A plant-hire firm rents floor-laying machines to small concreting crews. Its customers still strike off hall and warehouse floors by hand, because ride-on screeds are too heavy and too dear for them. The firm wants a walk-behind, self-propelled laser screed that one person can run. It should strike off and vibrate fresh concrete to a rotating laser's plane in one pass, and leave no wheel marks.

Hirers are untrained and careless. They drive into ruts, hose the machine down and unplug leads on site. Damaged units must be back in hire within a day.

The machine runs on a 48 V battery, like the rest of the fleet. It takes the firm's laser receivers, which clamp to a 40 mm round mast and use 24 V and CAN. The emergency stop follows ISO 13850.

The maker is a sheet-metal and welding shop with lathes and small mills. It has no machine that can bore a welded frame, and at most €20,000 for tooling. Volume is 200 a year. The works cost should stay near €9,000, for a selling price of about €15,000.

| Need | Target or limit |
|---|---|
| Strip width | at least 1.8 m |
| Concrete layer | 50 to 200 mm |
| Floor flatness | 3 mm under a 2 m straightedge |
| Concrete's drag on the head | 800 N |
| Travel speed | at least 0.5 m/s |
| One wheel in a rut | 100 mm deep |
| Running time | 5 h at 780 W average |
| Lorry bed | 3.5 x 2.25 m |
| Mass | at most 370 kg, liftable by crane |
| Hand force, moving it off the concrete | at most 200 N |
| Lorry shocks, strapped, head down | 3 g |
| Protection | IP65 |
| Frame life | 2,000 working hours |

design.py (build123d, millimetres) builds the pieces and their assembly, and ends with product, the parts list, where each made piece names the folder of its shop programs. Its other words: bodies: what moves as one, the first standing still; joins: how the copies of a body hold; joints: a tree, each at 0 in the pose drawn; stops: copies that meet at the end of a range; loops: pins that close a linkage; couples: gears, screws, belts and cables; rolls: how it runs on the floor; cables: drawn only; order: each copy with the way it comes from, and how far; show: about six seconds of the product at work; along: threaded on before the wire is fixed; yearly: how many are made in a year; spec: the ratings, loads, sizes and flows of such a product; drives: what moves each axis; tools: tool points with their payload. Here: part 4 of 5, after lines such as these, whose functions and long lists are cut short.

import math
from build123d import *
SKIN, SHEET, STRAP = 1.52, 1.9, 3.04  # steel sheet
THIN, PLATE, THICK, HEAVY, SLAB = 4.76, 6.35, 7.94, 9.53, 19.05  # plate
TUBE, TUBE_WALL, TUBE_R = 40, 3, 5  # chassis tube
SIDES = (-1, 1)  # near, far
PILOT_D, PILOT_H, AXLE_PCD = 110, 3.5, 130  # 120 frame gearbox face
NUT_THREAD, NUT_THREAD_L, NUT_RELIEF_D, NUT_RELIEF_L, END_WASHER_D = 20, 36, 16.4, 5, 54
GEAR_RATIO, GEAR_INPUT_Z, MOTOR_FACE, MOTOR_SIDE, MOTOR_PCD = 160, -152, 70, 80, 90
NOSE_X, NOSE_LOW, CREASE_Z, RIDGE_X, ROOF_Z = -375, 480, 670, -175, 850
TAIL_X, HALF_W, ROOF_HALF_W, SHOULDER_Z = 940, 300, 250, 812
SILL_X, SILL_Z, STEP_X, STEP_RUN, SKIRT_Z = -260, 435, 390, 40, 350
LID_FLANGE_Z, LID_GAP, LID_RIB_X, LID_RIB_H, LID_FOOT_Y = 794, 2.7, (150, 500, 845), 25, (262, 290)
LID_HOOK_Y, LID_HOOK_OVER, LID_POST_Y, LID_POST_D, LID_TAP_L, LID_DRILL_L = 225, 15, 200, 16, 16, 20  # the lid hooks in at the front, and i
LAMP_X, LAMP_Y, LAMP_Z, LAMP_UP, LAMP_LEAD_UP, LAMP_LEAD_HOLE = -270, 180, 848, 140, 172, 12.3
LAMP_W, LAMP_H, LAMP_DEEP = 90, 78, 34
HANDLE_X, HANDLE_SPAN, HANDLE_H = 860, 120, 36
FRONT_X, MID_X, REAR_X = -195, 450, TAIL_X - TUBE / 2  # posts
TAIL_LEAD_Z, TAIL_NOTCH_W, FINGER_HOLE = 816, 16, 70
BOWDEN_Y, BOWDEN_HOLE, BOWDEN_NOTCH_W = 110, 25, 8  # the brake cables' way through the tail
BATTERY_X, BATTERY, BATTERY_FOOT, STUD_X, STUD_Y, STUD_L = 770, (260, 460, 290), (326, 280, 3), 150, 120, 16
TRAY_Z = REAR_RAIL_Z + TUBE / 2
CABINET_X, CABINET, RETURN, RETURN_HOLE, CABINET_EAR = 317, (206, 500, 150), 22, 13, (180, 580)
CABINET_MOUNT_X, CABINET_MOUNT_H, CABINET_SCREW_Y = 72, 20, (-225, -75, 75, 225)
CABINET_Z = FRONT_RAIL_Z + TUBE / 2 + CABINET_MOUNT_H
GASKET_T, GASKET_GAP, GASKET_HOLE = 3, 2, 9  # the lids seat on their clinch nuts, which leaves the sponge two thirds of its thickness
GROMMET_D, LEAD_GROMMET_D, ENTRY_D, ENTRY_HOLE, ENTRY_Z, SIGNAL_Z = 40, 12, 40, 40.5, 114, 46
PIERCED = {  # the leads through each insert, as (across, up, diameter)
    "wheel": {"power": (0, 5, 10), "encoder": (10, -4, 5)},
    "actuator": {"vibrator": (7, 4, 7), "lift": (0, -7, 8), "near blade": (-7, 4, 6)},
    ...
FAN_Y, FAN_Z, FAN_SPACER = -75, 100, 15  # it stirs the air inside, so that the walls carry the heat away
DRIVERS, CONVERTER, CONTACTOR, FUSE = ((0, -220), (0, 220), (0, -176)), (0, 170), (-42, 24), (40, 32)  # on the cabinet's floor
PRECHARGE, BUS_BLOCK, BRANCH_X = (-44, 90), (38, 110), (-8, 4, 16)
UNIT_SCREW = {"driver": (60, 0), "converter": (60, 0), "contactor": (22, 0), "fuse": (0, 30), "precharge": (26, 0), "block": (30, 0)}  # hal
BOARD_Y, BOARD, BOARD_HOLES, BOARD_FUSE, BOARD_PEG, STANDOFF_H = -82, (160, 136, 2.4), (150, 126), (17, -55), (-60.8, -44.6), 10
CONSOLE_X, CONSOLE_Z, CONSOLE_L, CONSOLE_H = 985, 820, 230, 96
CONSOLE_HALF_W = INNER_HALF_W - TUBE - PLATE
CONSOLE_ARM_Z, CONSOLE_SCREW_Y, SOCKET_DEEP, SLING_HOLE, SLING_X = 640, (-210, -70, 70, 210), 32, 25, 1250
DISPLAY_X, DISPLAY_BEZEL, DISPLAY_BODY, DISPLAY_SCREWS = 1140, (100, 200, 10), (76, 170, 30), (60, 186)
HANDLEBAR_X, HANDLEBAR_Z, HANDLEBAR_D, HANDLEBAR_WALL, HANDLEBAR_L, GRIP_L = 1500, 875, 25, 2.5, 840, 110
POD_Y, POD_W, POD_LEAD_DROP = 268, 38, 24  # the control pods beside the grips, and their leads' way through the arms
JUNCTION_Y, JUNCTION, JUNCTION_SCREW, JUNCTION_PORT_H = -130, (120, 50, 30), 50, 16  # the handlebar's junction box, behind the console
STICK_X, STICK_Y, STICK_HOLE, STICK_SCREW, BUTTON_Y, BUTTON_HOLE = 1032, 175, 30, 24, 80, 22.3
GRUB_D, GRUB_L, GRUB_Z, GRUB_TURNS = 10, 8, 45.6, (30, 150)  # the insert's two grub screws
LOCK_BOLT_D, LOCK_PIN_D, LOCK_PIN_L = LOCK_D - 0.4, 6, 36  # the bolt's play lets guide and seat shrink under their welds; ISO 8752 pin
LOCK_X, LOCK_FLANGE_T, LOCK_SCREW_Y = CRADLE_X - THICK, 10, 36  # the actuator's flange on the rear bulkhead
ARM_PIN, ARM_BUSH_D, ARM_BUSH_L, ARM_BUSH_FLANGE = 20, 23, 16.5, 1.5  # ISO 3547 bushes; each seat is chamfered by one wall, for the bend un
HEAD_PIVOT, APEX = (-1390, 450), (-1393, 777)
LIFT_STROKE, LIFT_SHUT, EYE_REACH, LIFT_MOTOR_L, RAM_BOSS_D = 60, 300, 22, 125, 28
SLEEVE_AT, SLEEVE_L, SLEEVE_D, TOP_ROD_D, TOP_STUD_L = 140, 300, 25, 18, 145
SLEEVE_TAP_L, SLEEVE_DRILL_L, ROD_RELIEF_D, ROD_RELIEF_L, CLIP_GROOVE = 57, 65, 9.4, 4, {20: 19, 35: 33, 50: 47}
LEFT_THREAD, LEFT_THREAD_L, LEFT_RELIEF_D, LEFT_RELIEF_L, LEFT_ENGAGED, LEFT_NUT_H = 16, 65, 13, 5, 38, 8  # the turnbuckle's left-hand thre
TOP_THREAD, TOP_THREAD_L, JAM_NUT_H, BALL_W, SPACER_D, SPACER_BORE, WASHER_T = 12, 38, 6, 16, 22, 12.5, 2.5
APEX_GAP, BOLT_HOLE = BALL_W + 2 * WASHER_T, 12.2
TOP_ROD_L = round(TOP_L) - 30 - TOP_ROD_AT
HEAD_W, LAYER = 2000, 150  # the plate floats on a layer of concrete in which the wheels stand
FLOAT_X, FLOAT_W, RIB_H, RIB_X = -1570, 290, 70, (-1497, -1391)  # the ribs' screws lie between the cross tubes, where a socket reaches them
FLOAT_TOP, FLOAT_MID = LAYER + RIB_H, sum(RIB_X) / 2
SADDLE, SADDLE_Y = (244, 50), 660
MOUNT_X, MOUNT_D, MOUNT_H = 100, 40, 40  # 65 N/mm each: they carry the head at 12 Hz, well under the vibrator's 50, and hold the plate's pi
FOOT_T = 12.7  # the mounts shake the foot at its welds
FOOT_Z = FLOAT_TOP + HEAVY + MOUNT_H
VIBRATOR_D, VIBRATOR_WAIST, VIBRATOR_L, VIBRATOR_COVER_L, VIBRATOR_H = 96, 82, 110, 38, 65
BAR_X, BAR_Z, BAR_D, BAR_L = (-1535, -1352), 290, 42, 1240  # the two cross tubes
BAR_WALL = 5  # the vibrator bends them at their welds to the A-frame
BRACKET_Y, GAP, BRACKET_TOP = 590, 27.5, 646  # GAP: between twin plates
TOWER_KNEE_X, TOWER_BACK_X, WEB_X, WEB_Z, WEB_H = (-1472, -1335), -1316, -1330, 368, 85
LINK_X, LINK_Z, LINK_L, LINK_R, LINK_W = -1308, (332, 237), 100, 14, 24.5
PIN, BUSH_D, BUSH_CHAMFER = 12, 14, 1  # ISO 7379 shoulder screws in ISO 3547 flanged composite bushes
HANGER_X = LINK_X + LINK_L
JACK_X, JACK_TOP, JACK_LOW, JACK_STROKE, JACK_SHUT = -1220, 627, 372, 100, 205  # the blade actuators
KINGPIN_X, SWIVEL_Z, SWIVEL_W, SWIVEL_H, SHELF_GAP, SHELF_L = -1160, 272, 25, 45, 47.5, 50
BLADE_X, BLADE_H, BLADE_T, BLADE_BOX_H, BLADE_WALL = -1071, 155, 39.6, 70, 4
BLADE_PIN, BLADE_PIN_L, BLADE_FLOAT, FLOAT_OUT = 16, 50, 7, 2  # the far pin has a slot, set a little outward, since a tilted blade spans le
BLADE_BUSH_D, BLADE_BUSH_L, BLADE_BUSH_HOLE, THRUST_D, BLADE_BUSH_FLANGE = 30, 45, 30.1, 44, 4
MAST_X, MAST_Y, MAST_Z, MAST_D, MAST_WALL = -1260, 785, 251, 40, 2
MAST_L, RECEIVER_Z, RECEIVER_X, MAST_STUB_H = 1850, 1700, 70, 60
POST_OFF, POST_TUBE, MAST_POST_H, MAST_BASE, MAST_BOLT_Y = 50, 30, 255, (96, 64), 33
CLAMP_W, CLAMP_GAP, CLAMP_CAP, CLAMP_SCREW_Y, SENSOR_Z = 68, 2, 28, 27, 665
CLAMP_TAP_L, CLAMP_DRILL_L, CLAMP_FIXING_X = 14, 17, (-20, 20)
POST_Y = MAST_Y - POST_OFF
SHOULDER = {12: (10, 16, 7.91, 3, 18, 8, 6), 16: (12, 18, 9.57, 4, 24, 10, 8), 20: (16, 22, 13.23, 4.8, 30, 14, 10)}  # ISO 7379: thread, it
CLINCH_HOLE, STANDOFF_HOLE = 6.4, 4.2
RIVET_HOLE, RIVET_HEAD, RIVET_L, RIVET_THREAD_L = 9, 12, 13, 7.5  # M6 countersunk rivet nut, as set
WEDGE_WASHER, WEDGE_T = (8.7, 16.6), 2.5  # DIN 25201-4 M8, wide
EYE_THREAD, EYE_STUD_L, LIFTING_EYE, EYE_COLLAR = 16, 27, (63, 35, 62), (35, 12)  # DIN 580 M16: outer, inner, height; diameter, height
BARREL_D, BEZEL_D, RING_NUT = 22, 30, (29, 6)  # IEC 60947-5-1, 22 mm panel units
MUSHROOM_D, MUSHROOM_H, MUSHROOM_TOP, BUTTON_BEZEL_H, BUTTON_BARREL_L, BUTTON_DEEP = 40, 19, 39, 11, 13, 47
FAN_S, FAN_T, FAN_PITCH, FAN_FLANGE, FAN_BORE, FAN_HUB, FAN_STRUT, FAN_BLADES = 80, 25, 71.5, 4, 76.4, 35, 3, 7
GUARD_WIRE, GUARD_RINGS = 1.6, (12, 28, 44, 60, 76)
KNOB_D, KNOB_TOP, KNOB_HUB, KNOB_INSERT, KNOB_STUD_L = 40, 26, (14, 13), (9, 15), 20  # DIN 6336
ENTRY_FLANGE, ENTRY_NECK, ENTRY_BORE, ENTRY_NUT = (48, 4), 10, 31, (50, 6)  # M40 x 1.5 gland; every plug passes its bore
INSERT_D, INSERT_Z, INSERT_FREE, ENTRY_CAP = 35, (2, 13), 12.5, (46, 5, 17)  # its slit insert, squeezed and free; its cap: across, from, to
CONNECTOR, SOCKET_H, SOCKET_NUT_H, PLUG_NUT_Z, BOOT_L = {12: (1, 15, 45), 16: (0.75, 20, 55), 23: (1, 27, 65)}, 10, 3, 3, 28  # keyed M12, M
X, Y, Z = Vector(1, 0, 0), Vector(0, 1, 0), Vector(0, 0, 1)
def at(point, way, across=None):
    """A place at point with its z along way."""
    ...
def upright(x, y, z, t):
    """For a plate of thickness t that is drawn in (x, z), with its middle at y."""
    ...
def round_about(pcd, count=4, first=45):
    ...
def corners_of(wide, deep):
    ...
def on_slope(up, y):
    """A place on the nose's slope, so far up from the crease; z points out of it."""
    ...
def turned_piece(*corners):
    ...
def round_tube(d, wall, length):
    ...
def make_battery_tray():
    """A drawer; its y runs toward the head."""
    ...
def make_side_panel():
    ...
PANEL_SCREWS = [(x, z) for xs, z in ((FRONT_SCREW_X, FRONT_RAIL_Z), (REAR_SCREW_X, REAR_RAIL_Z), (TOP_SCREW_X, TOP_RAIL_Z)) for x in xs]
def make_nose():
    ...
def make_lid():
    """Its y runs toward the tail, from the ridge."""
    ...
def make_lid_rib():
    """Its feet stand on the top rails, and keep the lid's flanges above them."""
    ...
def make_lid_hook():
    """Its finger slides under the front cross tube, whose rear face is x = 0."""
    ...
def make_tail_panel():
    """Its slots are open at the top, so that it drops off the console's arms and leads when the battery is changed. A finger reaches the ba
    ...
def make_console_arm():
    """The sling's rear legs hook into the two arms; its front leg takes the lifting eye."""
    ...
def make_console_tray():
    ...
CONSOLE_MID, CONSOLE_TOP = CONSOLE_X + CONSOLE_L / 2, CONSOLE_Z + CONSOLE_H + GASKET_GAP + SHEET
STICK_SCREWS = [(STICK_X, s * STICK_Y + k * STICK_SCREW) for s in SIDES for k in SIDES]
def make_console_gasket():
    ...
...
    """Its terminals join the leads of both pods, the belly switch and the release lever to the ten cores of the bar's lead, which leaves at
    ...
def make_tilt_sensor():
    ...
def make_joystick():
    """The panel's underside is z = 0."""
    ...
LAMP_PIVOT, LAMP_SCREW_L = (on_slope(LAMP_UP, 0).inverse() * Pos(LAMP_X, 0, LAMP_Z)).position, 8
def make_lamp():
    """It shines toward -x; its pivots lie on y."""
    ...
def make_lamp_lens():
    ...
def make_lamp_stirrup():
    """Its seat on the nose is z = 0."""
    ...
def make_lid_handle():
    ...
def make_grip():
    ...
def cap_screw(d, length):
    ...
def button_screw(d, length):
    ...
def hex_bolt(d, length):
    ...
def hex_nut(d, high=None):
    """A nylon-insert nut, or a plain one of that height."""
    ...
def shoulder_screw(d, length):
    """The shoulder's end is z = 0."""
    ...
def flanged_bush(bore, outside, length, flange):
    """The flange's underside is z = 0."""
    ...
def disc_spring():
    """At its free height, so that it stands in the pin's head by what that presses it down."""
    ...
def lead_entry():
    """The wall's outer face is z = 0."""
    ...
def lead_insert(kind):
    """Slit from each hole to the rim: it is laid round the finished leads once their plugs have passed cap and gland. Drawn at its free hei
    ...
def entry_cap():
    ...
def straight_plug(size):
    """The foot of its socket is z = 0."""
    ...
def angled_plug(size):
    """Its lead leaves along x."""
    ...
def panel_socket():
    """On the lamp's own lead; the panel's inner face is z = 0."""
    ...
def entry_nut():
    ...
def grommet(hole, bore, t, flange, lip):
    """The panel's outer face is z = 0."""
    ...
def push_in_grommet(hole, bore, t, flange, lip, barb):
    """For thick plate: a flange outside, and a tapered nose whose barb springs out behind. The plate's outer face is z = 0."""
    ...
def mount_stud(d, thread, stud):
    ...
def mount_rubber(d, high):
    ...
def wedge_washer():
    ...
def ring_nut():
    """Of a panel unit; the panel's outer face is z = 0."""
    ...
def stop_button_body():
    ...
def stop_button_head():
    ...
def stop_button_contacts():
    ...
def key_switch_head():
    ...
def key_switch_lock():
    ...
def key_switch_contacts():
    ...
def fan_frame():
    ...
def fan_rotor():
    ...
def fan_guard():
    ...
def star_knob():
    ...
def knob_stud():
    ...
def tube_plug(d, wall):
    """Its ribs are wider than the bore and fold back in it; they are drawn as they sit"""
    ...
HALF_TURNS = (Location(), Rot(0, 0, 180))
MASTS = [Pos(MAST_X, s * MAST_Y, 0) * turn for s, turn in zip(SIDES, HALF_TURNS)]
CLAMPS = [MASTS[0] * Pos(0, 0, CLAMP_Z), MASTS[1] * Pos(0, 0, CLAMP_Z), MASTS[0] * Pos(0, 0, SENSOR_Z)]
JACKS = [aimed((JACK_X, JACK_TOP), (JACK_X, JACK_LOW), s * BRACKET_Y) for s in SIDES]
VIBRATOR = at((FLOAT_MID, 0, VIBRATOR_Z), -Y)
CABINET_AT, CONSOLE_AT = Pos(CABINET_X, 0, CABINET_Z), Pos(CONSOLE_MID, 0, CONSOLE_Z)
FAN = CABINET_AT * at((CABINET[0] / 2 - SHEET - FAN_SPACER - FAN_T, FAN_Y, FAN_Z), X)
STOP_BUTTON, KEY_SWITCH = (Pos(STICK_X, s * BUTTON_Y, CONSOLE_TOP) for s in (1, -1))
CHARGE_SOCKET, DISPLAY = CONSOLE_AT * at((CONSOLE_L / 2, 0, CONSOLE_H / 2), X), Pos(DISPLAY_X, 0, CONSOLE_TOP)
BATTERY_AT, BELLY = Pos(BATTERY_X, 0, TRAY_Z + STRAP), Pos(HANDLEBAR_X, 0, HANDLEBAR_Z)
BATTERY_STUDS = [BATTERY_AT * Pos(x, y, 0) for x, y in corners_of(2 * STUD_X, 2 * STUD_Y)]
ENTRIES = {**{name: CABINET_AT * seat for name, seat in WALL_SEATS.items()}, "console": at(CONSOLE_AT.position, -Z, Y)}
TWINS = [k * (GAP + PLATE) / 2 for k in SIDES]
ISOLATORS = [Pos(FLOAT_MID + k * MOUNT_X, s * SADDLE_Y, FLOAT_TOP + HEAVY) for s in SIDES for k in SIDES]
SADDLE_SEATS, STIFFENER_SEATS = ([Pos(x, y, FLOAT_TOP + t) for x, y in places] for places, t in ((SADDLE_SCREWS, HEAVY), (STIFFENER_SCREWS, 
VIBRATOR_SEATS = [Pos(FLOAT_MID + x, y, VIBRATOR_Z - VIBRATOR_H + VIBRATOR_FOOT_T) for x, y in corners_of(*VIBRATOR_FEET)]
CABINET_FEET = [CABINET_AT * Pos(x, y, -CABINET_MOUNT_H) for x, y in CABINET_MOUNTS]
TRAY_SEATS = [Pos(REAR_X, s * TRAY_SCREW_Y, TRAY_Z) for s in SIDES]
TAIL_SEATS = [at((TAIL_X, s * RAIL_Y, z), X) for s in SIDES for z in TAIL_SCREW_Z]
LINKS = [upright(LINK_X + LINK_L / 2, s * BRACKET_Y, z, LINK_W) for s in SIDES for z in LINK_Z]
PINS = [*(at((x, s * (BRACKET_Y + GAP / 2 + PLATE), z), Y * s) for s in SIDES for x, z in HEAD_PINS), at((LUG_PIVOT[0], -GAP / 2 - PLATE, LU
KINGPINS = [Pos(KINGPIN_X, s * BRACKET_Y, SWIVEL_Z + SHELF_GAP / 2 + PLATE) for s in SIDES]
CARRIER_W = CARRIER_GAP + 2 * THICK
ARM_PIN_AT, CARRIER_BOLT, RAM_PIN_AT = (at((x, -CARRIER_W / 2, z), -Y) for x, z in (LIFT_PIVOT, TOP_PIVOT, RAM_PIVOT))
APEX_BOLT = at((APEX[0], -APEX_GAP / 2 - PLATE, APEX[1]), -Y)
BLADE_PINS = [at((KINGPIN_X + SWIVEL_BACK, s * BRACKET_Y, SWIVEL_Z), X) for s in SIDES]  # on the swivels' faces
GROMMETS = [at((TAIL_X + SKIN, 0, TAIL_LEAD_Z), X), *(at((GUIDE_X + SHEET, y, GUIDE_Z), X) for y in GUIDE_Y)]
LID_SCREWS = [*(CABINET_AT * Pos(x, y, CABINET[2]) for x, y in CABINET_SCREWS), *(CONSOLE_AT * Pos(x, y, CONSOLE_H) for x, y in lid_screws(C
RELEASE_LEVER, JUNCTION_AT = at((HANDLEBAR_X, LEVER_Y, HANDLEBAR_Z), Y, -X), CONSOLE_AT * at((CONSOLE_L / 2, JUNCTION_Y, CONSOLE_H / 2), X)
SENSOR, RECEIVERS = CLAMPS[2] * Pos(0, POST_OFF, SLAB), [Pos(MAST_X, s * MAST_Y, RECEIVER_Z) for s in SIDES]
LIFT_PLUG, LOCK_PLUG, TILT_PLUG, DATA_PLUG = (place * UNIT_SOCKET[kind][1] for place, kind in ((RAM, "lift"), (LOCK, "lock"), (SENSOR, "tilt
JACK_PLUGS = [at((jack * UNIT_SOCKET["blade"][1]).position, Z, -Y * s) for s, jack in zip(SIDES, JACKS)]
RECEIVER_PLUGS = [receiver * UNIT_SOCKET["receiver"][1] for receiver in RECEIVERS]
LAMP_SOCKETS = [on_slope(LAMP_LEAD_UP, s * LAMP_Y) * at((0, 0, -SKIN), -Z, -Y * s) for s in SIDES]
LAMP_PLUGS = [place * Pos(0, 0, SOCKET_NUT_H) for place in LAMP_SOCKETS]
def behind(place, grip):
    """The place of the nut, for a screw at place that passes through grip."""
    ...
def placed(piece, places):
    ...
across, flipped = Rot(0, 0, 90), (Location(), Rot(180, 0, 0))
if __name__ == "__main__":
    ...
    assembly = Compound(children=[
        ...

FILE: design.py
        *placed(round_tube(24, 5.5, WASHER_T), [at((APEX[0], s * BALL_W / 2, APEX[1]), Y * s) for s in SIDES]),  # Apex washer
        *placed(hex_nut(12), [behind(CARRIER_BOLT, CARRIER_W), behind(APEX_BOLT, APEX_GAP + 2 * PLATE)]),  # Link nut

        Pos(HEAD_PIVOT[0], 0, BAR_Z) * Rot(0, 0, -90) * make_near_tower_plate(),  # Near tower plate-1
        Pos(HEAD_PIVOT[0], 0, BAR_Z) * Rot(0, 0, -90) * make_far_tower_plate(),  # Far tower plate-1
        at((WEB_X, 0, WEB_Z), X) * make_tower_web(),  # Tower web-1
        *placed(make_bracket_plate(), [upright(LINK_X, s * BRACKET_Y + y, LINK_Z[0], PLATE) for s in SIDES for y in TWINS]),  # Bracket plate
        *placed(make_bracket_foot(), [Pos(FLOAT_MID, s * SADDLE_Y, FOOT_Z) * turn for s, turn in zip(SIDES, HALF_TURNS)]),  # Bracket foot
        *placed(make_head_tube(), [at((x, -BAR_L / 2, BAR_Z), Y) for x in BAR_X]),  # Head tube
        *placed(tube_plug(BAR_D, BAR_WALL), [at((x, s * BAR_L / 2, BAR_Z), Y * s) for s in SIDES for x in BAR_X]),  # Tube plug
        Pos(FLOAT_X, 0, LAYER) * make_vibrating_plate(),  # Vibrating plate-1
        *placed(make_plate_end(), [upright(FLOAT_X, s * (HEAD_W + STRAP) / 2, LAYER, STRAP) for s in SIDES]),  # Plate end
        *placed(make_saddle(), [Pos(FLOAT_MID, s * SADDLE_Y, FLOAT_TOP) for s in SIDES]),  # Saddle
        *placed(wedge_washer(), SADDLE_SEATS + STIFFENER_SEATS),  # Plate washer
        *placed(hex_bolt(8, 25), [seat * Pos(0, 0, WEDGE_T) for seat in SADDLE_SEATS]),  # Saddle screw
        *placed(mount_stud(MOUNT_D, 8, 23), ISOLATORS),  # Isolator stud plate
        *placed(mount_rubber(MOUNT_D, MOUNT_H), ISOLATORS),  # Isolator rubber
        *placed(mount_stud(MOUNT_D, 8, 23), [behind(place, -MOUNT_H) for place in ISOLATORS]),  # Isolator top plate
        *placed(hex_nut(8), [*(behind(place, HEAVY) for place in ISOLATORS), *(place * Pos(0, 0, MOUNT_H + FOOT_T) for place in ISOLATORS)]),  # Isolator nut
        *placed(make_stiffener(), [Pos(x, 0, FLOAT_TOP) for x in RIB_X]),  # Stiffener
        *placed(hex_bolt(8, 55), [seat * Pos(0, 0, WEDGE_T) for seat in STIFFENER_SEATS]),  # Stiffener screw
        VIBRATOR * make_vibrator_case(),  # Vibrator case-1
        VIBRATOR * make_vibrator_rotor(),  # Vibrator rotor-1
        *placed(make_vibrator_cover(), [VIBRATOR * flip * Pos(0, 0, VIBRATOR_L / 2) for flip in flipped]),  # Vibrator cover
        *placed(wedge_washer(), VIBRATOR_SEATS),  # Vibrator washer
        *placed(hex_bolt(8, 35), [seat * Pos(0, 0, WEDGE_T) for seat in VIBRATOR_SEATS]),  # Vibrator bolt

        *placed(make_blade_link(), LINKS),  # Blade link
        *placed(flanged_bush(PIN, BUSH_D, 9, 20), [link * Pos(k * LINK_L / 2, 0, LINK_W / 2) * flip * Pos(0, 0, LINK_W / 2) for link in LINKS for k in SIDES for flip in flipped]),  # Link bush
        *placed(make_hanger_plate(), [upright(HANGER_X, s * BRACKET_Y + y, LINK_Z[0], PLATE) for s in SIDES for y in TWINS]),  # Hanger plate
        *placed(make_hanger_shelf(), [Pos(KINGPIN_X, s * BRACKET_Y, SWIVEL_Z) * flip * Pos(0, 0, SHELF_GAP / 2) for s in SIDES for flip in flipped]),  # Hanger shelf
        *placed(shoulder_screw(PIN, 40), [pin * Pos(0, 0, -40) for pin in PINS]),  # Pivot screw
        *placed(hex_nut(10), [behind(pin, GAP + 2 * PLATE) for pin in PINS]),  # Pivot nut
        *placed(make_blade_actuator_case(), JACKS),  # Blade actuator case
        *placed(make_blade_actuator_motor(), JACKS),  # Blade actuator motor
        *placed(angled_plug(16), JACK_PLUGS),  # Blade actuator plug
        *placed(make_blade_actuator_rod(), [jack * Pos(0, 0, JACK_TOP - JACK_LOW) for jack in JACKS]),  # Blade actuator rod
        *placed(make_swivel(), [Pos(KINGPIN_X, s * BRACKET_Y, SWIVEL_Z) for s in SIDES]),  # Swivel
        *placed(flanged_bush(PIN, BUSH_D, 9, 20), [Pos(KINGPIN_X, s * BRACKET_Y, SWIVEL_Z) * flip * Pos(0, 0, SWIVEL_H / 2) for s in SIDES for flip in flipped]),  # Swivel bush
        *placed(shoulder_screw(PIN, 60), [pin * Pos(0, 0, -60) for pin in KINGPINS]),  # Kingpin
        *placed(hex_nut(10), [behind(pin, SHELF_GAP + 2 * PLATE) for pin in KINGPINS]),  # Kingpin nut
        Pos(BLADE_X, 0, LAYER) * make_blade(),  # Blade-1
        *placed(make_blade_wing(), [upright(BLADE_X, s * (HEAD_W + THIN) / 2, LAYER, THIN) for s in SIDES]),  # Blade wing
        at((BLADE_X, BLADE_BUSHES_Y[0], SWIVEL_Z), X) * make_near_blade_bush(),  # Near blade bush-1
        at((BLADE_X, BLADE_BUSHES_Y[1], SWIVEL_Z), X) * make_far_blade_bush(),  # Far blade bush-1
        *placed(make_thrust_washer(), [pin * Pos(0, 0, z) for pin in BLADE_PINS for z in (0, SHEET + BLADE_BUSH_L)]),  # Thrust washer
        *placed(disc_spring(), [pin * Pos(0, 0, 2 * SHEET + BLADE_BUSH_L) for pin in BLADE_PINS]),  # Disc spring
        *placed(shoulder_screw(BLADE_PIN, BLADE_PIN_L), BLADE_PINS),  # Blade pin

        *placed(make_mast_base(), [at((BLADE_X - PLATE, s * POST_Y, SWIVEL_Z), X) for s in SIDES]),  # Mast base
        *placed(make_mast_arm(), [Pos(BLADE_X - PLATE - MAST_ARM_L / 2, s * POST_Y, MAST_Z + POST_TUBE / 2) for s in SIDES]),  # Mast arm
        *placed(make_mast_post(), [at((MAST_X, s * POST_Y, MAST_Z + MAST_POST_H / 2), -X, Z) for s in SIDES]),  # Mast post
        *placed(make_post_cap(), [Pos(MAST_X, s * POST_Y, MAST_Z + MAST_POST_H) for s in SIDES]),  # Post cap
        *placed(make_mast_foot(), [mast * Pos(0, 0, MAST_Z - PLATE) for mast in MASTS]),  # Mast foot
        *placed(make_mast_stub(), [mast * Pos(0, 0, MAST_Z) for mast in MASTS]),  # Mast stub
        *placed(make_blade_sleeve(), [at((BLADE_X + BLADE_WALL, y, SWIVEL_Z), X) for y in MAST_BOLTS_Y]),  # Blade sleeve
        *placed(cap_screw(8, 60), [at((BLADE_X + BLADE_T, y, SWIVEL_Z), X) for y in MAST_BOLTS_Y]),  # Mast bracket bolt
        *placed(hex_nut(8), [at((BLADE_X - PLATE, y, SWIVEL_Z), -X) for y in MAST_BOLTS_Y]),  # Mast bracket nut
        *placed(make_mast(), [mast * Pos(0, 0, MAST_Z) for mast in MASTS]),  # Mast
        *placed(tube_plug(MAST_D, MAST_WALL), [mast * Pos(0, 0, MAST_Z + MAST_L) for mast in MASTS]),  # Mast plug
        *placed(make_mast_clamp(), CLAMPS),  # Mast clamp
        *placed(make_clamp_cap(), CLAMPS),  # Clamp cap
        *placed(cap_screw(6, 40), [clamp * at((k * CLAMP_SCREW_Y, -CLAMP_CAP, SLAB / 2), -Y) for clamp in CLAMPS for k in SIDES]),  # Clamp screw
        *placed(cap_screw(8, 30), [*(clamp * Pos(x, POST_OFF, SLAB) for clamp in CLAMPS[:2] for x in CLAMP_FIXING_X), *(CLAMPS[2] * at((x, POST_OFF, 0), -Z) for x in CLAMP_FIXING_X)]),  # Clamp fixing screw
        SENSOR * make_tilt_sensor(),  # Tilt sensor-1
        *placed(make_receiver(), RECEIVERS),  # Laser receiver
        *placed(straight_plug(12), [*RECEIVER_PLUGS, TILT_PLUG]),  # Sensor plug
        *placed(make_receiver_window(), [Pos(MAST_X + RECEIVER_X, s * MAST_Y, RECEIVER_Z) for s in SIDES]),  # Receiver window
        *placed(star_knob(), [at((MAST_X - MAST_D / 2 - KNOB_STUD_L, s * MAST_Y, RECEIVER_Z + 240), -X) for s in SIDES]),  # Receiver knob
        *placed(knob_stud(), [at((MAST_X - MAST_D / 2 - KNOB_STUD_L, s * MAST_Y, RECEIVER_Z + 240), -X) for s in SIDES]),  # Knob stud

        Pos(BATTERY_X, 0, TRAY_Z) * across * make_battery_tray(),  # Battery tray-1
        BATTERY_AT * make_battery(),  # Battery-1
        DATA_PLUG * angled_plug(12),  # Data plug-1

        *placed(turned_piece((0, 0), (6, 0), (6, STUD_L, 0.6), (0, STUD_L)), [stud * Pos(0, 0, -STRAP) for stud in BATTERY_STUDS]),  # Battery stud
        *placed(hex_nut(6), [stud * Pos(0, 0, BATTERY_FOOT[2]) for stud in BATTERY_STUDS]),  # Battery nut
        *placed(button_screw(6, 20), [seat * Pos(0, 0, STRAP) for seat in TRAY_SEATS]),  # Tray screw
        CABINET_AT * make_cabinet(),  # Cabinet-1
        *placed(make_cabinet_end(), [upright(CABINET_X, s * (CABINET[1] - SHEET) / 2, CABINET_Z, SHEET) for s in SIDES]),  # Cabinet end
        *placed(make_cabinet_ledge(), [CABINET_AT * turn * Pos(0, -CABINET[1] / 2, CABINET[2] - SHEET) for turn in HALF_TURNS]),  # Cabinet ledge
        CABINET_AT * Pos(0, 0, CABINET[2]) * make_cabinet_gasket(),  # Cabinet gasket-1
        CABINET_AT * Pos(0, 0, CABINET[2] + GASKET_GAP) * make_cabinet_lid(),  # Cabinet lid-1
        *placed(turned_piece((5, -0.9), (CLINCH_HOLE, -0.9), (CLINCH_HOLE, 0), (8.7, 0), (8.7, 2), (5, 2)), LID_SCREWS),  # Clinch nut
        *placed(button_screw(5, 8), [place * Pos(0, 0, GASKET_GAP + SHEET) for place in LID_SCREWS]),  # Lid screw
        *placed(mount_stud(25, 6, 18), CABINET_FEET),  # Cabinet mount stud plate
        *placed(mount_rubber(25, CABINET_MOUNT_H), CABINET_FEET),  # Cabinet mount rubber
        *placed(mount_stud(25, 6, 18), [behind(foot, -CABINET_MOUNT_H) for foot in CABINET_FEET]),  # Cabinet mount top plate
        *placed(hex_nut(6), [foot * Pos(0, 0, CABINET_MOUNT_H + SHEET) for foot in CABINET_FEET]),  # Cabinet nut
        *placed(make_motor_driver(), [CABINET_AT * Pos(x, y, SHEET) for x, y in DRIVERS]),  # Motor driver
        CABINET_AT * Pos(*CONVERTER, SHEET) * make_converter(),  # Converter-1
        CABINET_AT * Pos(*CONTACTOR, SHEET) * make_contactor(),  # Contactor-1
        CABINET_AT * Pos(*FUSE, SHEET) * make_fuse_holder(),  # Fuse holder-1
        CABINET_AT * Pos(*PRECHARGE, SHEET) * make_precharge_relay(),  # Precharge relay-1
        CABINET_AT * Pos(*BUS_BLOCK, SHEET) * make_bus_block(),  # Distribution block-1
        *placed(button_screw(4, 8), [CABINET_AT * at((x, y, 0), -Z) for x, y in UNIT_SCREWS]),  # Unit screw
        *placed(round_tube(STANDOFF_HOLE, 0.6, STANDOFF_H), [CABINET_AT * Pos(x, y, 0) for x, y in BOARD_SCREWS]),  # Standoff
        CABINET_AT * Pos(0, BOARD_Y, STANDOFF_H) * make_control_board(),  # Control board-1
        *placed(button_screw(3, 6), [CABINET_AT * Pos(x, y, STANDOFF_H + BOARD[2]) for x, y in BOARD_SCREWS]),  # Board screw
        FAN * fan_frame(),  # Fan frame-1
        FAN * fan_rotor(),  # Fan rotor-1
        FAN * fan_guard(),  # Fan guard-1
        *placed(round_tube(8, 1.85, FAN_SPACER), [FAN * Pos(x, y, FAN_T) for x, y in corners_of(FAN_PITCH, FAN_PITCH)]),  # Fan spacer
        *placed(cap_screw(4, 50), [FAN * Pos(x, y, FAN_T + FAN_SPACER + SHEET) for x, y in corners_of(FAN_PITCH, FAN_PITCH)]),  # Fan screw
        *placed(hex_nut(4), [behind(FAN * Pos(x, y, 0), GUARD_WIRE) for x, y in corners_of(FAN_PITCH, FAN_PITCH)]),  # Fan nut
        *placed(lead_entry(), ENTRIES.values()),  # Lead entry
        *placed(lead_insert("wheel"), [ENTRIES["near wheel"], ENTRIES["far wheel"]]),  # Wheel lead insert
        ENTRIES["actuator"] * lead_insert("actuator"),  # Actuator lead insert-1
        ENTRIES["head"] * lead_insert("head"),  # Head lead insert-1
        ENTRIES["signal"] * lead_insert("signal"),  # Signal lead insert-1
        ENTRIES["plus"] * lead_insert("plus"),  # Plus lead insert-1
        ENTRIES["minus"] * lead_insert("minus"),  # Minus lead insert-1
        ENTRIES["console"] * lead_insert("console"),  # Console lead insert-1
        *placed(entry_nut(), ENTRIES.values()),  # Entry nut
        *placed(entry_cap(), ENTRIES.values()),  # Entry cap
        *placed(grommet(GROMMET_D, 32, SHEET, 48, 2.2), GROMMETS),  # Grommet
        at((TAIL_X + SKIN, BOWDEN_Y, TAIL_LEAD_Z), X) * grommet(BOWDEN_HOLE, 18, SKIN, 30, 2),  # Bowden grommet-1

        *placed(make_console_arm(), [upright(REAR_X, s * (CONSOLE_HALF_W + PLATE / 2), CONSOLE_ARM_Z, PLATE) for s in SIDES]),  # Console arm
        CONSOLE_AT * make_console_tray(),  # Console tray-1
        CONSOLE_AT * Pos(0, 0, CONSOLE_H) * make_console_gasket(),  # Console gasket-1
        CONSOLE_AT * Pos(0, 0, CONSOLE_H + GASKET_GAP) * make_console_panel(),  # Console panel-1
        DISPLAY * make_display(),  # Display-1
        *placed(button_screw(4, 8), [behind(DISPLAY * Pos(x, y, 0), SHEET) for x, y in corners_of(*DISPLAY_SCREWS)]),  # Display screw
        at((HANDLEBAR_X, -HANDLEBAR_L / 2, HANDLEBAR_Z), Y) * make_handlebar(),  # Handlebar-1
        *placed(make_grip(), [at((HANDLEBAR_X, s * HANDLEBAR_L / 2, HANDLEBAR_Z), Y * s) for s in SIDES]),  # Grip
        *placed(make_control_pod(), [at((HANDLEBAR_X, s * POD_Y, HANDLEBAR_Z), Y * s, Z) for s in SIDES]),  # Control pod
        *placed(push_in_grommet(LEAD_GROMMET_D, 6, PLATE, 16, 2, 0.6), [at((HANDLEBAR_X, s * (CONSOLE_HALF_W + PLATE), HANDLEBAR_Z - POD_LEAD_DROP), Y * s) for s in SIDES]),  # Pod grommet
        BELLY * make_belly_switch(),  # Belly switch-1
        BELLY * make_belly_switch_cap(),  # Belly switch cap-1
        *placed(cap_screw(6, 35), [BELLY * at(point, -X) for point in BELLY_SCREWS]),  # Belly switch screw
        RELEASE_LEVER * make_release_lever(),  # Brake release lever-1
        RELEASE_LEVER * make_lever_cap(),  # Lever cap-1
        *placed(cap_screw(6, 30), [RELEASE_LEVER * at(point, -X) for point in LEVER_SCREWS]),  # Lever screw
        JUNCTION_AT * make_junction_box(),  # Junction box-1
        *placed(button_screw(4, 8), [behind(JUNCTION_AT * Pos(s * JUNCTION_SCREW, 0, 0), SHEET) for s in SIDES]),  # Junction screw
        *placed(make_joystick(), [Pos(STICK_X, s * STICK_Y, CONSOLE_TOP - SHEET) for s in SIDES]),  # Joystick
        *placed(button_screw(4, 10), [Pos(x, y, CONSOLE_TOP) for x, y in STICK_SCREWS]),  # Joystick screw
        STOP_BUTTON * stop_button_body(),  # Stop button body-1
        STOP_BUTTON * stop_button_head(),  # Stop button head-1
        STOP_BUTTON * ring_nut(),  # Stop button nut-1
        STOP_BUTTON * stop_button_contacts(),  # Stop button contacts-1
        KEY_SWITCH * key_switch_head(),  # Key switch head-1
        KEY_SWITCH * key_switch_lock(),  # Key switch lock-1
        KEY_SWITCH * ring_nut(),  # Key switch nut-1
        KEY_SWITCH * key_switch_contacts(),  # Key switch contacts-1
        CHARGE_SOCKET * make_charge_socket(),  # Charge socket-1
        CHARGE_SOCKET * ring_nut(),  # Charge socket nut-1

        *placed(make_side_panel(), [upright(0, s * (HALF_W + SKIN / 2), SKIRT_Z, SKIN) for s in SIDES]),  # Side panel
        Pos(NOSE_X, 0, CREASE_Z) * make_nose(),  # Nose-1
        Pos(RIDGE_X, 0, ROOF_Z) * Rot(0, 0, -90) * make_lid(),  # Lid-1
        *placed(make_lid_rib(), [at((x, 0, ROOF_Z - SKIN), X) for x in LID_RIB_X]),  # Lid rib
        *placed(make_lid_hook(), [upright(FRONT_X + TUBE / 2, s * LID_HOOK_Y, ROOF_Z - SKIN, STRAP) for s in SIDES]),  # Lid hook
        *placed(button_screw(6, 12), [Pos(REAR_X, s * LID_POST_Y, ROOF_Z) for s in SIDES]),  # Roof screw
        at((TAIL_X, 0, SKIRT_Z), X) * make_tail_panel(),  # Tail panel-1
        *placed(button_screw(6, 16), [at((x, s * (HALF_W + SKIN), z), Y * s) for s in SIDES for x, z in PANEL_SCREWS]),  # Panel screw
        *placed(button_screw(6, 16), [seat * Pos(0, 0, SKIN) for seat in TAIL_SEATS]),  # Tail screw
        Pos(HANDLE_X, 0, ROOF_Z) * make_lid_handle(),  # Lid handle-1
        *placed(button_screw(6, 12), [at((HANDLE_X, s * HANDLE_SPAN / 2, ROOF_Z - SKIN), -Z) for s in SIDES]),  # Handle screw
        *placed(make_lamp(), [Pos(LAMP_X, s * LAMP_Y, LAMP_Z) for s in SIDES]),  # Work lamp
        *placed(make_lamp_lens(), [Pos(LAMP_X, s * LAMP_Y, LAMP_Z) for s in SIDES]),  # Lamp lens
        *placed(make_lamp_stirrup(), [on_slope(LAMP_UP, s * LAMP_Y) for s in SIDES]),  # Lamp stirrup
        *placed(hex_nut(8), [behind(on_slope(LAMP_UP, s * LAMP_Y), SKIN) for s in SIDES]),  # Lamp nut
        *placed(panel_socket(), LAMP_SOCKETS),  # Lamp socket
        *placed(hex_nut(12, SOCKET_NUT_H), LAMP_SOCKETS),  # Lamp socket nut
        *placed(angled_plug(12), LAMP_PLUGS),  # Lamp plug
    ])


# ---------------------------------------------------------------- Product

BLACK, WHITE, ALU, ZINC = "black paint", "white paint", "aluminium", "zinc steel"
S235, S355, DC01, C45, AL_PLATE, AL_PROFILE = "mild steel S235", "structural steel S355", "steel DC01", "steel C45", "aluminium 6061-T6", "aluminium 6063-T6"
SIDE_NAMES = ("near", "far")


def made(material, finish, *names, **more):
    return {name: {"folder": name.lower().replace(" ", "_"), "material": material, "finish": finish, **more} for name in names}


def unit(name, *parts):
    """A bought unit. Each part is (piece, material, finish, grams, threads ...)."""
    return {piece: {"bought": name, "material": material, "finish": finish, "grams": grams, **({"threads": list(threads)} if threads else {})} for piece, material, finish, grams, *threads in parts}


def thread(d, start, end, male=False, pitch=None):
    return {"male": male, "d": d, "pitch": pitch or {4: 0.7, 6: 1, 8: 1.25, 10: 1.5, 12: 1.75, 16: 2, 20: 2.5}[d], "from": list(start), "to": list(end)}


def shoulder_unit(piece, d, length, grams):
    m, long, _, relief, *_ = SHOULDER[d]
    return unit(f"shoulder screw {d} x {length}, M{m}, ISO 7379, 12.9, zinc flake", (piece, "alloy steel 12.9", ZINC, grams, thread(m, (0, 0, -relief), (0, 0, -long), True)))


def bush_unit(size, grams, *pieces):
    return unit(f"flanged composite bush {size}", *((piece, "mild steel strip with sintered bronze and PTFE lining", "tin-plated steel", grams) for piece in pieces))


def mount_unit(piece, d, high, m, stud, shore, plate_grams, rubber_grams):
    plates = ((f"{piece} {part} plate", ZINC, ZINC, plate_grams, thread(m, (0, 0, 0), (0, 0, -stud), True)) for part in ("stud", "top"))
    return unit(f"rubber buffer mount {d} x {high} M{m}, two studs {stud} mm, {shore} Shore A", *plates, (f"{piece} rubber", "rubber", "black rubber", rubber_grams))


def socket_thread(size, place=Location()):
    return thread(size, place.position, (place * Pos(0, 0, SOCKET_H)).position, True, CONNECTOR[size][0])


def plug_unit(name, size, grams, *pieces):
    nut = thread(size, (0, 0, PLUG_NUT_Z), (0, 0, SOCKET_H + 1), False, CONNECTOR[size][0])
    return unit(f"keyed M{size} cable plug, {name}, IP67", *((piece, "TPU and brass", "black plastic", grams, nut) for piece in pieces))


def actuator_unit(piece, name, sizes, *grams, back=EYE_REACH, tapped=()):
    holes, screws = ([thread(TIE_SCREW, (x, y, z), (x, y, z - TIE_SCREW_DEEP - 2 * (not male)), male) for x, y, z in tie_screws(sizes[0], back + sizes[1])] for male in (False, True))
    return unit(name, (f"{piece} case", "aluminium", "#e4e6e8 paint", grams[0], *holes, *tapped, socket_thread(*UNIT_SOCKET[piece.split()[0].lower()])), (f"{piece} motor", "steel", BLACK if piece == "Lift actuator" else "#d0d3d6 paint", grams[1], *screws),
                (f"{piece} rod", "stainless steel", "chrome", grams[2]))


def boxed(piece, name, kind, finish, grams):
    x, y = UNIT_SCREW[kind]
    return unit(name, (piece, "aluminium and plastics", finish, grams, *(thread(4, (s * x, s * y, 0), (s * x, s * y, 8)) for s in SIDES)))


def insert_unit(kind):
    return unit(f"slit sealing insert for an M40 cable gland, with holes for the {kind} leads", (f"{kind.capitalize()} lead insert", "rubber EPDM", "black rubber", 12))


def of(name, *numbers):
    return [f"{name}-{k}" for k in numbers or (1,)]


def every(name, count):
    return of(name, *range(1, count + 1))


def share(name, k, each=1):
    """The copies that belong to side k: 0 near, 1 far."""
    return of(name, *range(k * each + 1, (k + 1) * each + 1))


def ones(k, *names):
    return [f"{name}-{k + 1}" for name in names]


def joined(kind, first, second):
    return [[a, b, kind] for a in first for b in second]


def put(copies, way=None, travel=80):
    return {"put": copies, "from": list(way), "travel": travel} if way else {"put": copies}


def led(copies, *moves):
    return {"put": copies, "path": [list(move) for move in moves]}


def group(name, *steps):
    return {"group": name, "steps": list(steps)}


def pinned(number, way):
    return [put(of("Pivot screw", number), way), put(of("Pivot nut", number), -way, 20)]


def hinge(name, on, moves, point, axis=Y, **more):
    return {"name": name, "type": "hinge", "on": on, "moves": moves, "at": list(point), "axis": list(axis), **more}


def slide(name, on, moves, place, low, high):
    return {"name": name, "type": "slide", "on": on, "moves": moves, "at": list(place.position), "axis": list(Plane(place).z_dir), "range": [round(low, 1), round(high, 1)]}


def xz(point, y=0):
    return [point[0], y, point[1]]


BARREL_THREAD, RING_THREAD = thread(BARREL_D, (0, 0, -BUTTON_BARREL_L), (0, 0, -0.5), True, 1.5), thread(BARREL_D, (0, 0, -8), (0, 0, -2), False, 1.5)
PIECES = {
    **made(S235, BLACK, "Front rail", "Rear rail", "Top rail", "Front post", "Mid post", "Rear post", "Axle cross tube", "Battery cross tube", "Battery runner", "Tray stop", "Top cross tube", "Spreader", "Axle plate", "Stop pad", "Lug",
           "Lock guide", "Eye boss", "Lid post", "Console arm", "Handlebar", "Hanger plate", "Hanger shelf", "Mast base", "Mast arm", "Mast post", "Post cap", "Mast foot", "Mast stub"),
    **made(S355, BLACK, "Axle housing", "Bulkhead", "Carrier back", "Carrier web", "Carrier cheek", "Ram boss", "Roll shaft", "Lock seat", "Lift arm", "Arm doubler", "Arm leg", "Leg web", "Body hub", "Head hub"),
    **made("aluminium 5052-H32", BLACK, "Near tower plate", "Far tower plate"),
    **made(AL_PLATE, BLACK, "Tower web", "Bracket plate", "Bracket foot"),
    **made(DC01, BLACK, "Belly pan", "Battery tray", "Lead guide", "Console tray"),
    **made(DC01, WHITE, "Side panel", "Nose", "Lid", "Lid rib", "Lid hook", "Tail panel"),
    **made(DC01, "light grey paint", "Cabinet", "Cabinet end", "Cabinet ledge", "Cabinet lid", "Console panel"),
    **made("foam", "black rubber", "Cabinet gasket", "Console gasket"),  # closed-cell EPDM, self-adhesive
    **made("phosphor bronze", "bronze", "Near blade bush", "Far blade bush"),
    **made("stainless steel 304", "stainless steel", "Thrust washer"),
    **made(S235, ZINC, "End washer", "Spacer", "Blade sleeve"),
    **made(C45, ZINC, "Wheel hub", "Lock bolt", "Head pin", "Swivel"),
    **made(C45, "blackened steel", "Wheel shaft", threads=[thread(NUT_THREAD, (0, 0, SHAFT_STEP + NUT_RELIEF_L), (0, 0, SHAFT_STEP + NUT_THREAD_L), True)]),
    **made(S355, BLACK, "Top link sleeve", threads=[thread(TOP_THREAD, (0, 0, 0), (0, 0, SLEEVE_TAP_L)), thread(LEFT_THREAD, (0, 0, SLEEVE_L), (0, 0, SLEEVE_L - SLEEVE_TAP_L))]),
    **made(S355, BLACK, "Top link rod", threads=[thread(TOP_THREAD, (0, 0, TOP_ROD_L), (0, 0, TOP_ROD_L - TOP_THREAD_L + ROD_RELIEF_L), True), thread(LEFT_THREAD, (0, 0, 0), (0, 0, LEFT_THREAD_L), True)]),
    **made(AL_PROFILE, ALU, "Vibrating plate", "Blade"),
    **made(AL_PROFILE, WHITE, "Mast"),
    **made(AL_PLATE, ALU, "Head tube", "Plate end", "Blade wing", "Saddle", "Stiffener", "Mast clamp", "Clamp cap"),
    **made(AL_PLATE, "black anodised aluminium", "Blade link"),
    **made("FR4", "green", "Control board"),
    # Screws and studs are zinc-plated, class 8.8 or better. Those in tapped holes and rivet nuts, but for the two in the roof, and the blade's pins, are set with medium threadlocker; those through the walls of cabinet and console, with thread sealant.
    **{piece: {"bought": name} for name, pieces in {
        "ISO7380 M3x6": ["Board screw"], "ISO7380 M4x8": ["Unit screw", "Display screw", "Junction screw"], "ISO7380 M4x10": ["Joystick screw"], "ISO4762 M4x50": ["Fan screw"], "ISO7380 M5x8": ["Lid screw"], "ISO7380 M6x12": ["Handle screw", "Roof screw"],
        "ISO7380 M6x16": ["Pan screw", "Panel screw", "Tail screw"], "ISO7380 M6x20": ["Tray screw"], "ISO4762 M6x16": ["Lock actuator screw"], "ISO4762 M6x20": ["Motor screw"], "ISO4762 M6x30": ["Lever screw"], "ISO4762 M6x35": ["Belly switch screw"], "ISO4762 M6x40": ["Clamp screw"],
        "ISO4017 M8x25": ["Saddle screw"], "ISO4017 M8x55": ["Stiffener screw"], "ISO4762 M8x30": ["Clamp fixing screw"], "ISO4762 M8x35": ["Gearbox screw"],
        "ISO4762 M8x60": ["Mast bracket bolt"], "ISO4762 M12x50": ["Apex bolt"], "ISO7089 M12": ["Apex washer"], "ISO4762 M12x120": ["Carrier bolt"], "ISO4017 M8x20": ["Axle housing bolt"],
        "ISO4017 M8x35": ["Vibrator bolt"], "ISO4017 M12x20": ["Wheel bolt"], "ISO4017 M16x50": ["Roll bearing bolt"], "ISO7089 M16": ["Roll bearing washer"], "ISO4026 M10x8": ["Grub screw"],
        "ISO10511 M4": ["Fan nut"], "ISO7040 M6": ["Cabinet nut", "Battery nut"], "ISO7040 M8": ["Isolator nut", "Mast bracket nut", "Lamp nut"],
        "ISO7040 M10": ["Pivot nut", "Kingpin nut", "Ram pin nut"], "ISO7040 M12": ["Link nut"], "ISO7040 M16": ["Arm pin nut", "Roll bearing nut"], "ISO7040 M20": ["Shaft nut"], "ISO4035 M12": ["Jam nut"],
        f"ROD M12x{TOP_STUD_L}": ["Top link stud"], "CLINCH M5": ["Clinch nut"], f"STUD M6x{STUD_L}": ["Battery stud"], "STANDOFF M3x10": ["Standoff"]}.items() for piece in pieces},
    **shoulder_unit("Pivot screw", PIN, 40, 58), **shoulder_unit("Kingpin", PIN, 60, 76), **shoulder_unit("Ram pin", PIN, 100, 111), **shoulder_unit("Blade pin", BLADE_PIN, BLADE_PIN_L, 126), **shoulder_unit("Arm pin", ARM_PIN, 100, 350),
    **bush_unit("12 x 14 x 9, flange 20", 4, "Link bush", "Swivel bush"), **bush_unit("20 x 23 x 16.5, flange 30", 16, "Arm bush"),
    **unit("self-aligning two-bolt flange bearing UCFL210, 35 kN, inner ring tapped for two grub screws", ("Roll bearing housing", "cast iron", "green paint", 1420), ("Roll bearing outer ring", "bearing steel 100Cr6 with rubber seals", "bright steel", 429),
           ("Roll bearing inner ring", "bearing steel 100Cr6", "bright steel", 345, *(thread(GRUB_D, (grub * Pos(0, 0, -2)).position, (grub * Pos(0, 0, -GRUB_L)).position) for grub in GRUBS))),
    **unit("disc spring DIN 2093 C, 31.5 x 16.3 x 0.8, 687 N, stainless", ("Disc spring", "stainless spring steel 301", "stainless steel", 3.6)),
    **unit("thin nut M16, left-hand, ISO 4035", ("Left-hand jam nut", ZINC, ZINC, 18, thread(LEFT_THREAD, (0, 0, 0), (0, 0, LEFT_NUT_H)))),
    **unit("aluminium round spacer M4 x 15, plain, outside 8", ("Fan spacer", "aluminium", ALU, 1.4)),
    **mount_unit("Isolator", MOUNT_D, MOUNT_H, 8, 23, 40, 28, 50), **mount_unit("Cabinet mount", 25, CABINET_MOUNT_H, 6, 18, 55, 11, 9),
    **unit("wedge-lock washer pair M8, 8.7 x 16.6 x 2.5", *((piece, "hardened steel", ZINC, 3) for piece in ("Plate washer", "Vibrator washer"))),
    **unit(f"slotted spring pin {LOCK_PIN_D} x {LOCK_PIN_L}, ISO 8752", ("Lock bolt pin", "spring steel", "blackened steel", 5)),
    **unit("blind rivet nut M6, flat head 13 x 1.5, knurled, wall 0.5-3, steel", ("Panel nut", ZINC, ZINC, 5, thread(6, (0, 0, RIVET_THREAD_L - RIVET_L), (0, 0, -RIVET_L)))),
    **unit("blind rivet nut M6, countersunk head, knurled, wall 1.5-4.5, steel", ("Rivet nut", ZINC, ZINC, 4, thread(6, (0, 0, RIVET_THREAD_L - RIVET_L), (0, 0, -RIVET_L)))),
    **unit("wheel 90/100-17, knobby tyre with tube on a 1.85 x 17 steel rim, 4 x 110", ("Tyre", "rubber", "#4a4844 rubber", 3900), ("Rim", "steel", "#3c3c3a paint", 4900)),
    **unit("deep groove ball bearing 6207-2RS, 35 x 72 x 17", ("Wheel bearing outer ring", "bearing steel", "ground steel", 200), ("Wheel bearing inner ring", "bearing steel", "ground steel", 90)),
    **unit("rotary shaft seal 50 x 80 x 8, type AS, nbr", ("Axle seal", "rubber NBR", "black rubber", 42)),
    **unit("shaft circlip DIN 471 35 x 1.5, groove 33 x 1.6", ("Shaft circlip", "spring steel", "blackened steel", 4)),
    **unit("shaft circlip DIN 471 50 x 2, groove 47 x 2.15", ("Roll circlip", "spring steel", "blackened steel", 10)),
    **unit("shaft circlip DIN 471 20 x 1.2, groove 19 x 1.3", ("Head pin circlip", "spring steel", "blackened steel", 1.3)),
    **unit("parallel key DIN6885 A 10 x 8 x 80, steel C45", ("Gearbox key", C45, "steel", 49)), **unit("parallel key DIN6885 A 10 x 8 x 63, steel C45", ("Hub key", C45, "steel", 38)),
    **unit("right-angle planetary gearbox 120, 160:1, 260 N m, hollow shaft 35, IP65",
           ("Gearbox", "steel and aluminium", BLACK, 7000, *(thread(8, (x, y, -THICK), (x, y, -THICK - 18)) for x, y in round_about(AXLE_PCD)), *(thread(6, (x, MOTOR_FACE, GEAR_INPUT_Z + z), (x, MOTOR_FACE - 14, GEAR_INPUT_Z + z)) for x, z in round_about(MOTOR_PCD))),
           ("Gearbox output", "steel", "steel", 2200), ("Gearbox input", "steel", "steel", 300)),
    **unit("servo motor 80 frame, 48 V 750 W, 2.4 N m, 3000 rpm, with 24 V 3.2 N m spring brake, non-latching release for a Bowden cable, 50 N, and 2500-line encoder, IP65", ("Wheel motor stator", "aluminium, steel and copper", BLACK, 2000),
           ("Wheel motor rotor", "steel and magnets", "steel", 900), ("Wheel motor brake", "steel", ZINC, 650), ("Wheel motor encoder", "plastics", "black plastic", 120)),
    **actuator_unit("Lift actuator", "ball-screw linear actuator 24 V 9 A, 6000 N, 15 mm/s, stroke 60, mechanical load brake, potentiometer, end switches, IP66", LIFT_SIZES, 2200, 1500, 600),
    **actuator_unit("Blade actuator", "ball-screw linear actuator 24 V 3 A, 1000 N, 30 mm/s, stroke 100, holding brake, potentiometer, continuous duty, IP66", JACK_SIZES, 600, 400, 300),
    **actuator_unit("Lock actuator", "linear actuator 24 V 3 A, 2000 N, 4000 N static, 8 mm/s, stroke 50, self-locking, a signal from each end switch, flange mount, IP65", LOCK_SIZES, 520, 400, 250, back=LOCK_FLANGE_T, tapped=[thread(6, (0, s * LOCK_SCREW_Y, 0), (0, s * LOCK_SCREW_Y, LOCK_FLANGE_T)) for s in SIDES]),
    **unit("brushless vibrator motor 48 V 250 W, 3000 rpm, 2.3 kN, IP66", ("Vibrator case", "aluminium, steel and copper", "#c8322a paint", 3400), ("Vibrator rotor", "steel", "steel", 2600), ("Vibrator cover", "steel", "#c8322a paint", 250)),
    **unit("laser receiver, 360 degrees, 160 mm window, 24 V 3 W, CAN, with clamps for a 40 mm mast, IP67", ("Laser receiver", "aluminium", "dark grey paint", 1500, thread(8, (-35, 0, 240), (-MAST_D / 2, 0, 240)), socket_thread(*UNIT_SOCKET["receiver"])), ("Receiver window", "PC", "#8c1c1c plastic", 120)),
    **unit("two-axis tilt sensor 24 V 1 W, CAN, IP67", ("Tilt sensor", "aluminium", WHITE, 220, *(thread(8, (x, 0, 0), (x, 0, 14)) for x in CLAMP_FIXING_X), socket_thread(*UNIT_SOCKET["tilt"]))),
    **unit("LiFePO4 battery 48 V 90 Ah, 100 A, with protection board (BMS with shunt, charge counter and isolated CAN port), thermistor, 80 A isolating breaker and 120 A plug, IP65",
           ("Battery", "cells in a steel case", "dark grey paint", 40000, socket_thread(*UNIT_SOCKET["battery"]))),
    **plug_unit("straight, 4 poles, 4 A", 12, 15, "Sensor plug"), **plug_unit("straight, 5 poles, 4 A", 12, 15, "Lock plug"), **plug_unit("angled, 4 poles, 4 A", 12, 15, "Data plug", "Lamp plug"),
    **plug_unit("angled, 8 poles, 5 A", 16, 35, "Blade actuator plug"), **plug_unit("angled, 6 poles, 20 A", 23, 90, "Lift plug"), **plug_unit("straight, 4 poles, 20 A", 23, 80, "Vibrator plug"),
    **unit("keyed M23 cable socket, 4 poles, 20 A, IP67", ("Vibrator socket", "TPU and brass", "black plastic", 80, socket_thread(23))),
    **unit("keyed M12 panel socket with lead and lock nut, 4 poles, 4 A, IP67", ("Lamp socket", "brass", "nickel", 14, thread(12, (0, 0, 0), (0, 0, SOCKET_NUT_H + SOCKET_H), True, 1)),
           ("Lamp socket nut", "brass", "nickel", 4, thread(12, (0, 0, 0), (0, 0, SOCKET_NUT_H), False, 1))),
    **boxed("Motor driver", "brushless servo driver 48 V, 25 A, 60 A peak, CAN, with brake output and safe torque off", "driver", "dark grey paint", 550),
    **boxed("Converter", "dc converter 48 V to 24 V, 30 A, 720 W, with remote-on input", "converter", ALU, 850), **boxed("Contactor", "dc contactor 48 V 100 A, 24 V 5 W coil with diode, mirror contact", "contactor", "black plastic", 400),
    **boxed("Fuse holder", "fuse holder with 80 A main fuse, 30 A charge fuse, 20 A control fuse and 3 A precharge fuse, 80 V", "fuse", "black plastic", 120), **boxed("Precharge relay", "precharge relay 60 V with 22 ohm 50 W resistor and 120 C thermal cut-out, 24 V 1 W coil with diode", "precharge", "black plastic", 150),
    **boxed("Distribution block", "two-pole distribution block 125 A with three branch fuses, 25, 25 and 10 A, 80 V, shrouded", "block", "grey plastic", 180),
    **unit("hall joystick 5 V with gaiter, IP67", ("Joystick", "PA6", "black plastic", 130, *(thread(4, (0, s * STICK_SCREW, 0), (0, s * STICK_SCREW, -10)) for s in SIDES))),
    **unit("LED work lamp 24 V 12 W with stirrup, IP67", ("Work lamp", "aluminium", "dark grey paint", 260, *(thread(6, Y * s * LAMP_W / 2, Y * s * (LAMP_W / 2 - LAMP_SCREW_L - 2)) for s in SIDES)), ("Lamp lens", "PC", "#c9ccd0 plastic", 20),
           ("Lamp stirrup", "stainless steel", "stainless steel", 110, thread(8, (0, 0, 0), (0, 0, -14), True), *(thread(6, LAMP_PIVOT + Y * s * LAMP_W / 2, LAMP_PIVOT + Y * s * (LAMP_W / 2 - LAMP_SCREW_L), True) for s in SIDES))),

    **unit("bridge handle 120, M6 inserts", ("Lid handle", "PA6-GF30", "black plastic", 45, *(thread(6, (0, s * HANDLE_SPAN / 2, 0), (0, s * HANDLE_SPAN / 2, 14)) for s in SIDES))),
    **unit("cable tie 4.8 x 200, nylon, 220 N", *((piece, "PA6", "black plastic", 1) for piece in ("Rod tie", "Sleeve tie"))), **unit("cable tie 4.8 x 300, nylon, 220 N", *((piece, "PA6", "black plastic", 2) for piece in ("Arm tie", "Socket tie"))),
    **unit("cable gland M40 x 1.5 for leads with plugs, clear bore 31, IP66", ("Lead entry", "pa6", "grey plastic", 16, thread(ENTRY_D, (0, 0, 0), (0, 0, -ENTRY_NECK), True, 1.5), thread(ENTRY_D, (0, 0, ENTRY_FLANGE[1]), (0, 0, INSERT_Z[1] - 1), True, 1.5)),
           ("Entry cap", "pa6", "grey plastic", 6, thread(ENTRY_D, (0, 0, ENTRY_CAP[1]), (0, 0, INSERT_Z[1]), False, 1.5))),
    **{piece: insert for kind in PIERCED for piece, insert in insert_unit(kind).items()},
    **unit("lock nut M40 x 1.5 for cable glands", ("Entry nut", "pa6", "grey plastic", 6, thread(ENTRY_D, (0, 0, -SHEET), (0, 0, -SHEET - ENTRY_NUT[1]), False, 1.5))),
    **unit("charging socket, 2 poles, 60 V 30 A, with cap, 22 mm panel hole, IP67", ("Charge socket", "pa6", "black plastic", 25, BARREL_THREAD), ("Charge socket nut", "pa6", "grey plastic", 4, RING_THREAD)),
    **unit("machine display 4.3 inch with 8 keys, 24 V 4 W, CAN, panel gasket, IP67", ("Display", "PC", "dark grey plastic", 450, *(thread(4, (x, y, 0), (x, y, 8)) for x, y in corners_of(*DISPLAY_SCREWS)))),
    **unit("handlebar control pod with band clamp for a 25 mm bar, 5 V hall rocker, two buttons and hold-to-run lever, IP67", ("Control pod", "PA6-GF30", "black plastic", 160)),
    **unit("belly switch for a 25 mm bar, 24 V, 1 NC, IP67", ("Belly switch", "aluminium and TPE", "red plastic", 470, *(thread(6, (CLAMP_GAP / 2, 0, z), (CLAMP_GAP / 2 + 17, 0, z)) for _, _, z in BELLY_SCREWS))),
    **unit("clamp cap for a 25 mm bar, holes 40 apart", ("Belly switch cap", "aluminium", BLACK, 100)),
    **unit("twin-cable hand lever for a 25 mm bar, 4:1, 14 mm pull, spring return, switch 24 V 2 A, 1 NC, IP67",
           ("Brake release lever", "aluminium", BLACK, 190, *(thread(6, (CLAMP_GAP / 2, y, z), (CLAMP_GAP / 2 + 15, y, z)) for _, y, z in LEVER_SCREWS))),
    **unit("clamp cap for a 25 mm bar, 22 wide, holes 40 apart", ("Lever cap", "aluminium", BLACK, 40)),
    **unit("junction box 120 x 50 x 30 with 12 terminals and five glands, IP67", ("Junction box", "PC", "grey plastic", 150, *(thread(4, (s * JUNCTION_SCREW, 0, 0), (s * JUNCTION_SCREW, 0, 8)) for s in SIDES))),
    **unit("handlebar grip 25 x 110", ("Grip", "rubber", "black rubber", 50)),
    **unit("rubber bump stop 30 x 20, stud M8", ("Roll stop", "rubber", "black rubber", 25, thread(8, (0, 0, 0), (0, 0, -9), True))),
    **unit("rubber grommet for a 40 mm hole, 40 x 32, 2 mm panel", ("Grommet", "rubber", "black rubber", 7)), **unit("rubber grommet for a 25 mm hole, 25 x 18, 1.5 mm panel", ("Bowden grommet", "rubber", "black rubber", 2.5)),
    **unit("push-in rubber grommet for a 12 mm hole, 12 x 6, 6.4 mm panel", ("Pod grommet", "rubber", "black rubber", 1.5)),
    **unit("female rod end M12, right-hand, bore 12, 19 kN", ("Rod end", ZINC, ZINC, 81, thread(12, (0, 0, -50), (0, 0, -28))), ("Rod end ball", "bearing steel", "chrome", 26)),
    **unit("eye bolt DIN580 M16, 700 kg, steel C15E, zinc-plated", ("Lifting eye", "forged steel C15E", ZINC, 273, thread(EYE_THREAD, (0, 0, -EYE_STUD_L), (0, 0, 0), True))),
    **unit("star knob 40, M8x20 stud, DIN 6336", ("Receiver knob", "pa6, glass-filled", "black plastic", 16.5), ("Knob stud", ZINC, ZINC, 13.6, thread(8, (0, 0, 0), (0, 0, -20), True))),
    **unit("ribbed tube end plug, for tube dia. 40 x 1-2.5", ("Mast plug", "polyethylene", "black plastic", 7)), **unit("ribbed tube end plug, for tube dia. 42 x 3-5", ("Tube plug", "polyethylene", "black plastic", 8)),
    **unit("axial fan 80 x 80 x 25, 24 V, 64 m3/h", ("Fan frame", "pbt, glass-filled", "black plastic", 44), ("Fan rotor", "pbt, glass-filled", "dark grey plastic", 30)),
    **unit("finger guard for an 80 mm fan, steel wire", ("Fan guard", "steel", "chrome", 14)),
    **unit("emergency stop button 22 mm, 40 mm head, twist release, 2 NC", ("Stop button body", "pa6", "black plastic", 14, BARREL_THREAD), ("Stop button head", "pa6", "red plastic", 14),
           ("Stop button nut", "pa6", "grey plastic", 4, RING_THREAD), ("Stop button contacts", "pa6", "grey plastic", 28)),
    **unit("panel keylock switch 22 mm, 2 positions, maintained, 1 NO", ("Key switch head", "pa6", "black plastic", 12, thread(22, (0, 0, -2), (0, 0, -12), True, 1.5)), ("Key switch lock", "zinc alloy", "chrome", 24),
           ("Key switch nut", "pa6", "grey plastic", 2.5, RING_THREAD), ("Key switch contacts", "pa6", "grey plastic", 20)),
}
for springy in ("Grommet", "Bowden grommet", "Pod grommet", "Isolator rubber", "Cabinet mount rubber", "Shaft circlip", "Roll circlip", "Head pin circlip", "Disc spring", "Rod tie", "Sleeve tie", "Arm tie", "Socket tie"):
    PIECES[springy]["flexible"] = True

PLATE_WASHERS = every("Plate washer", len(SADDLE_SCREWS + STIFFENER_SCREWS))
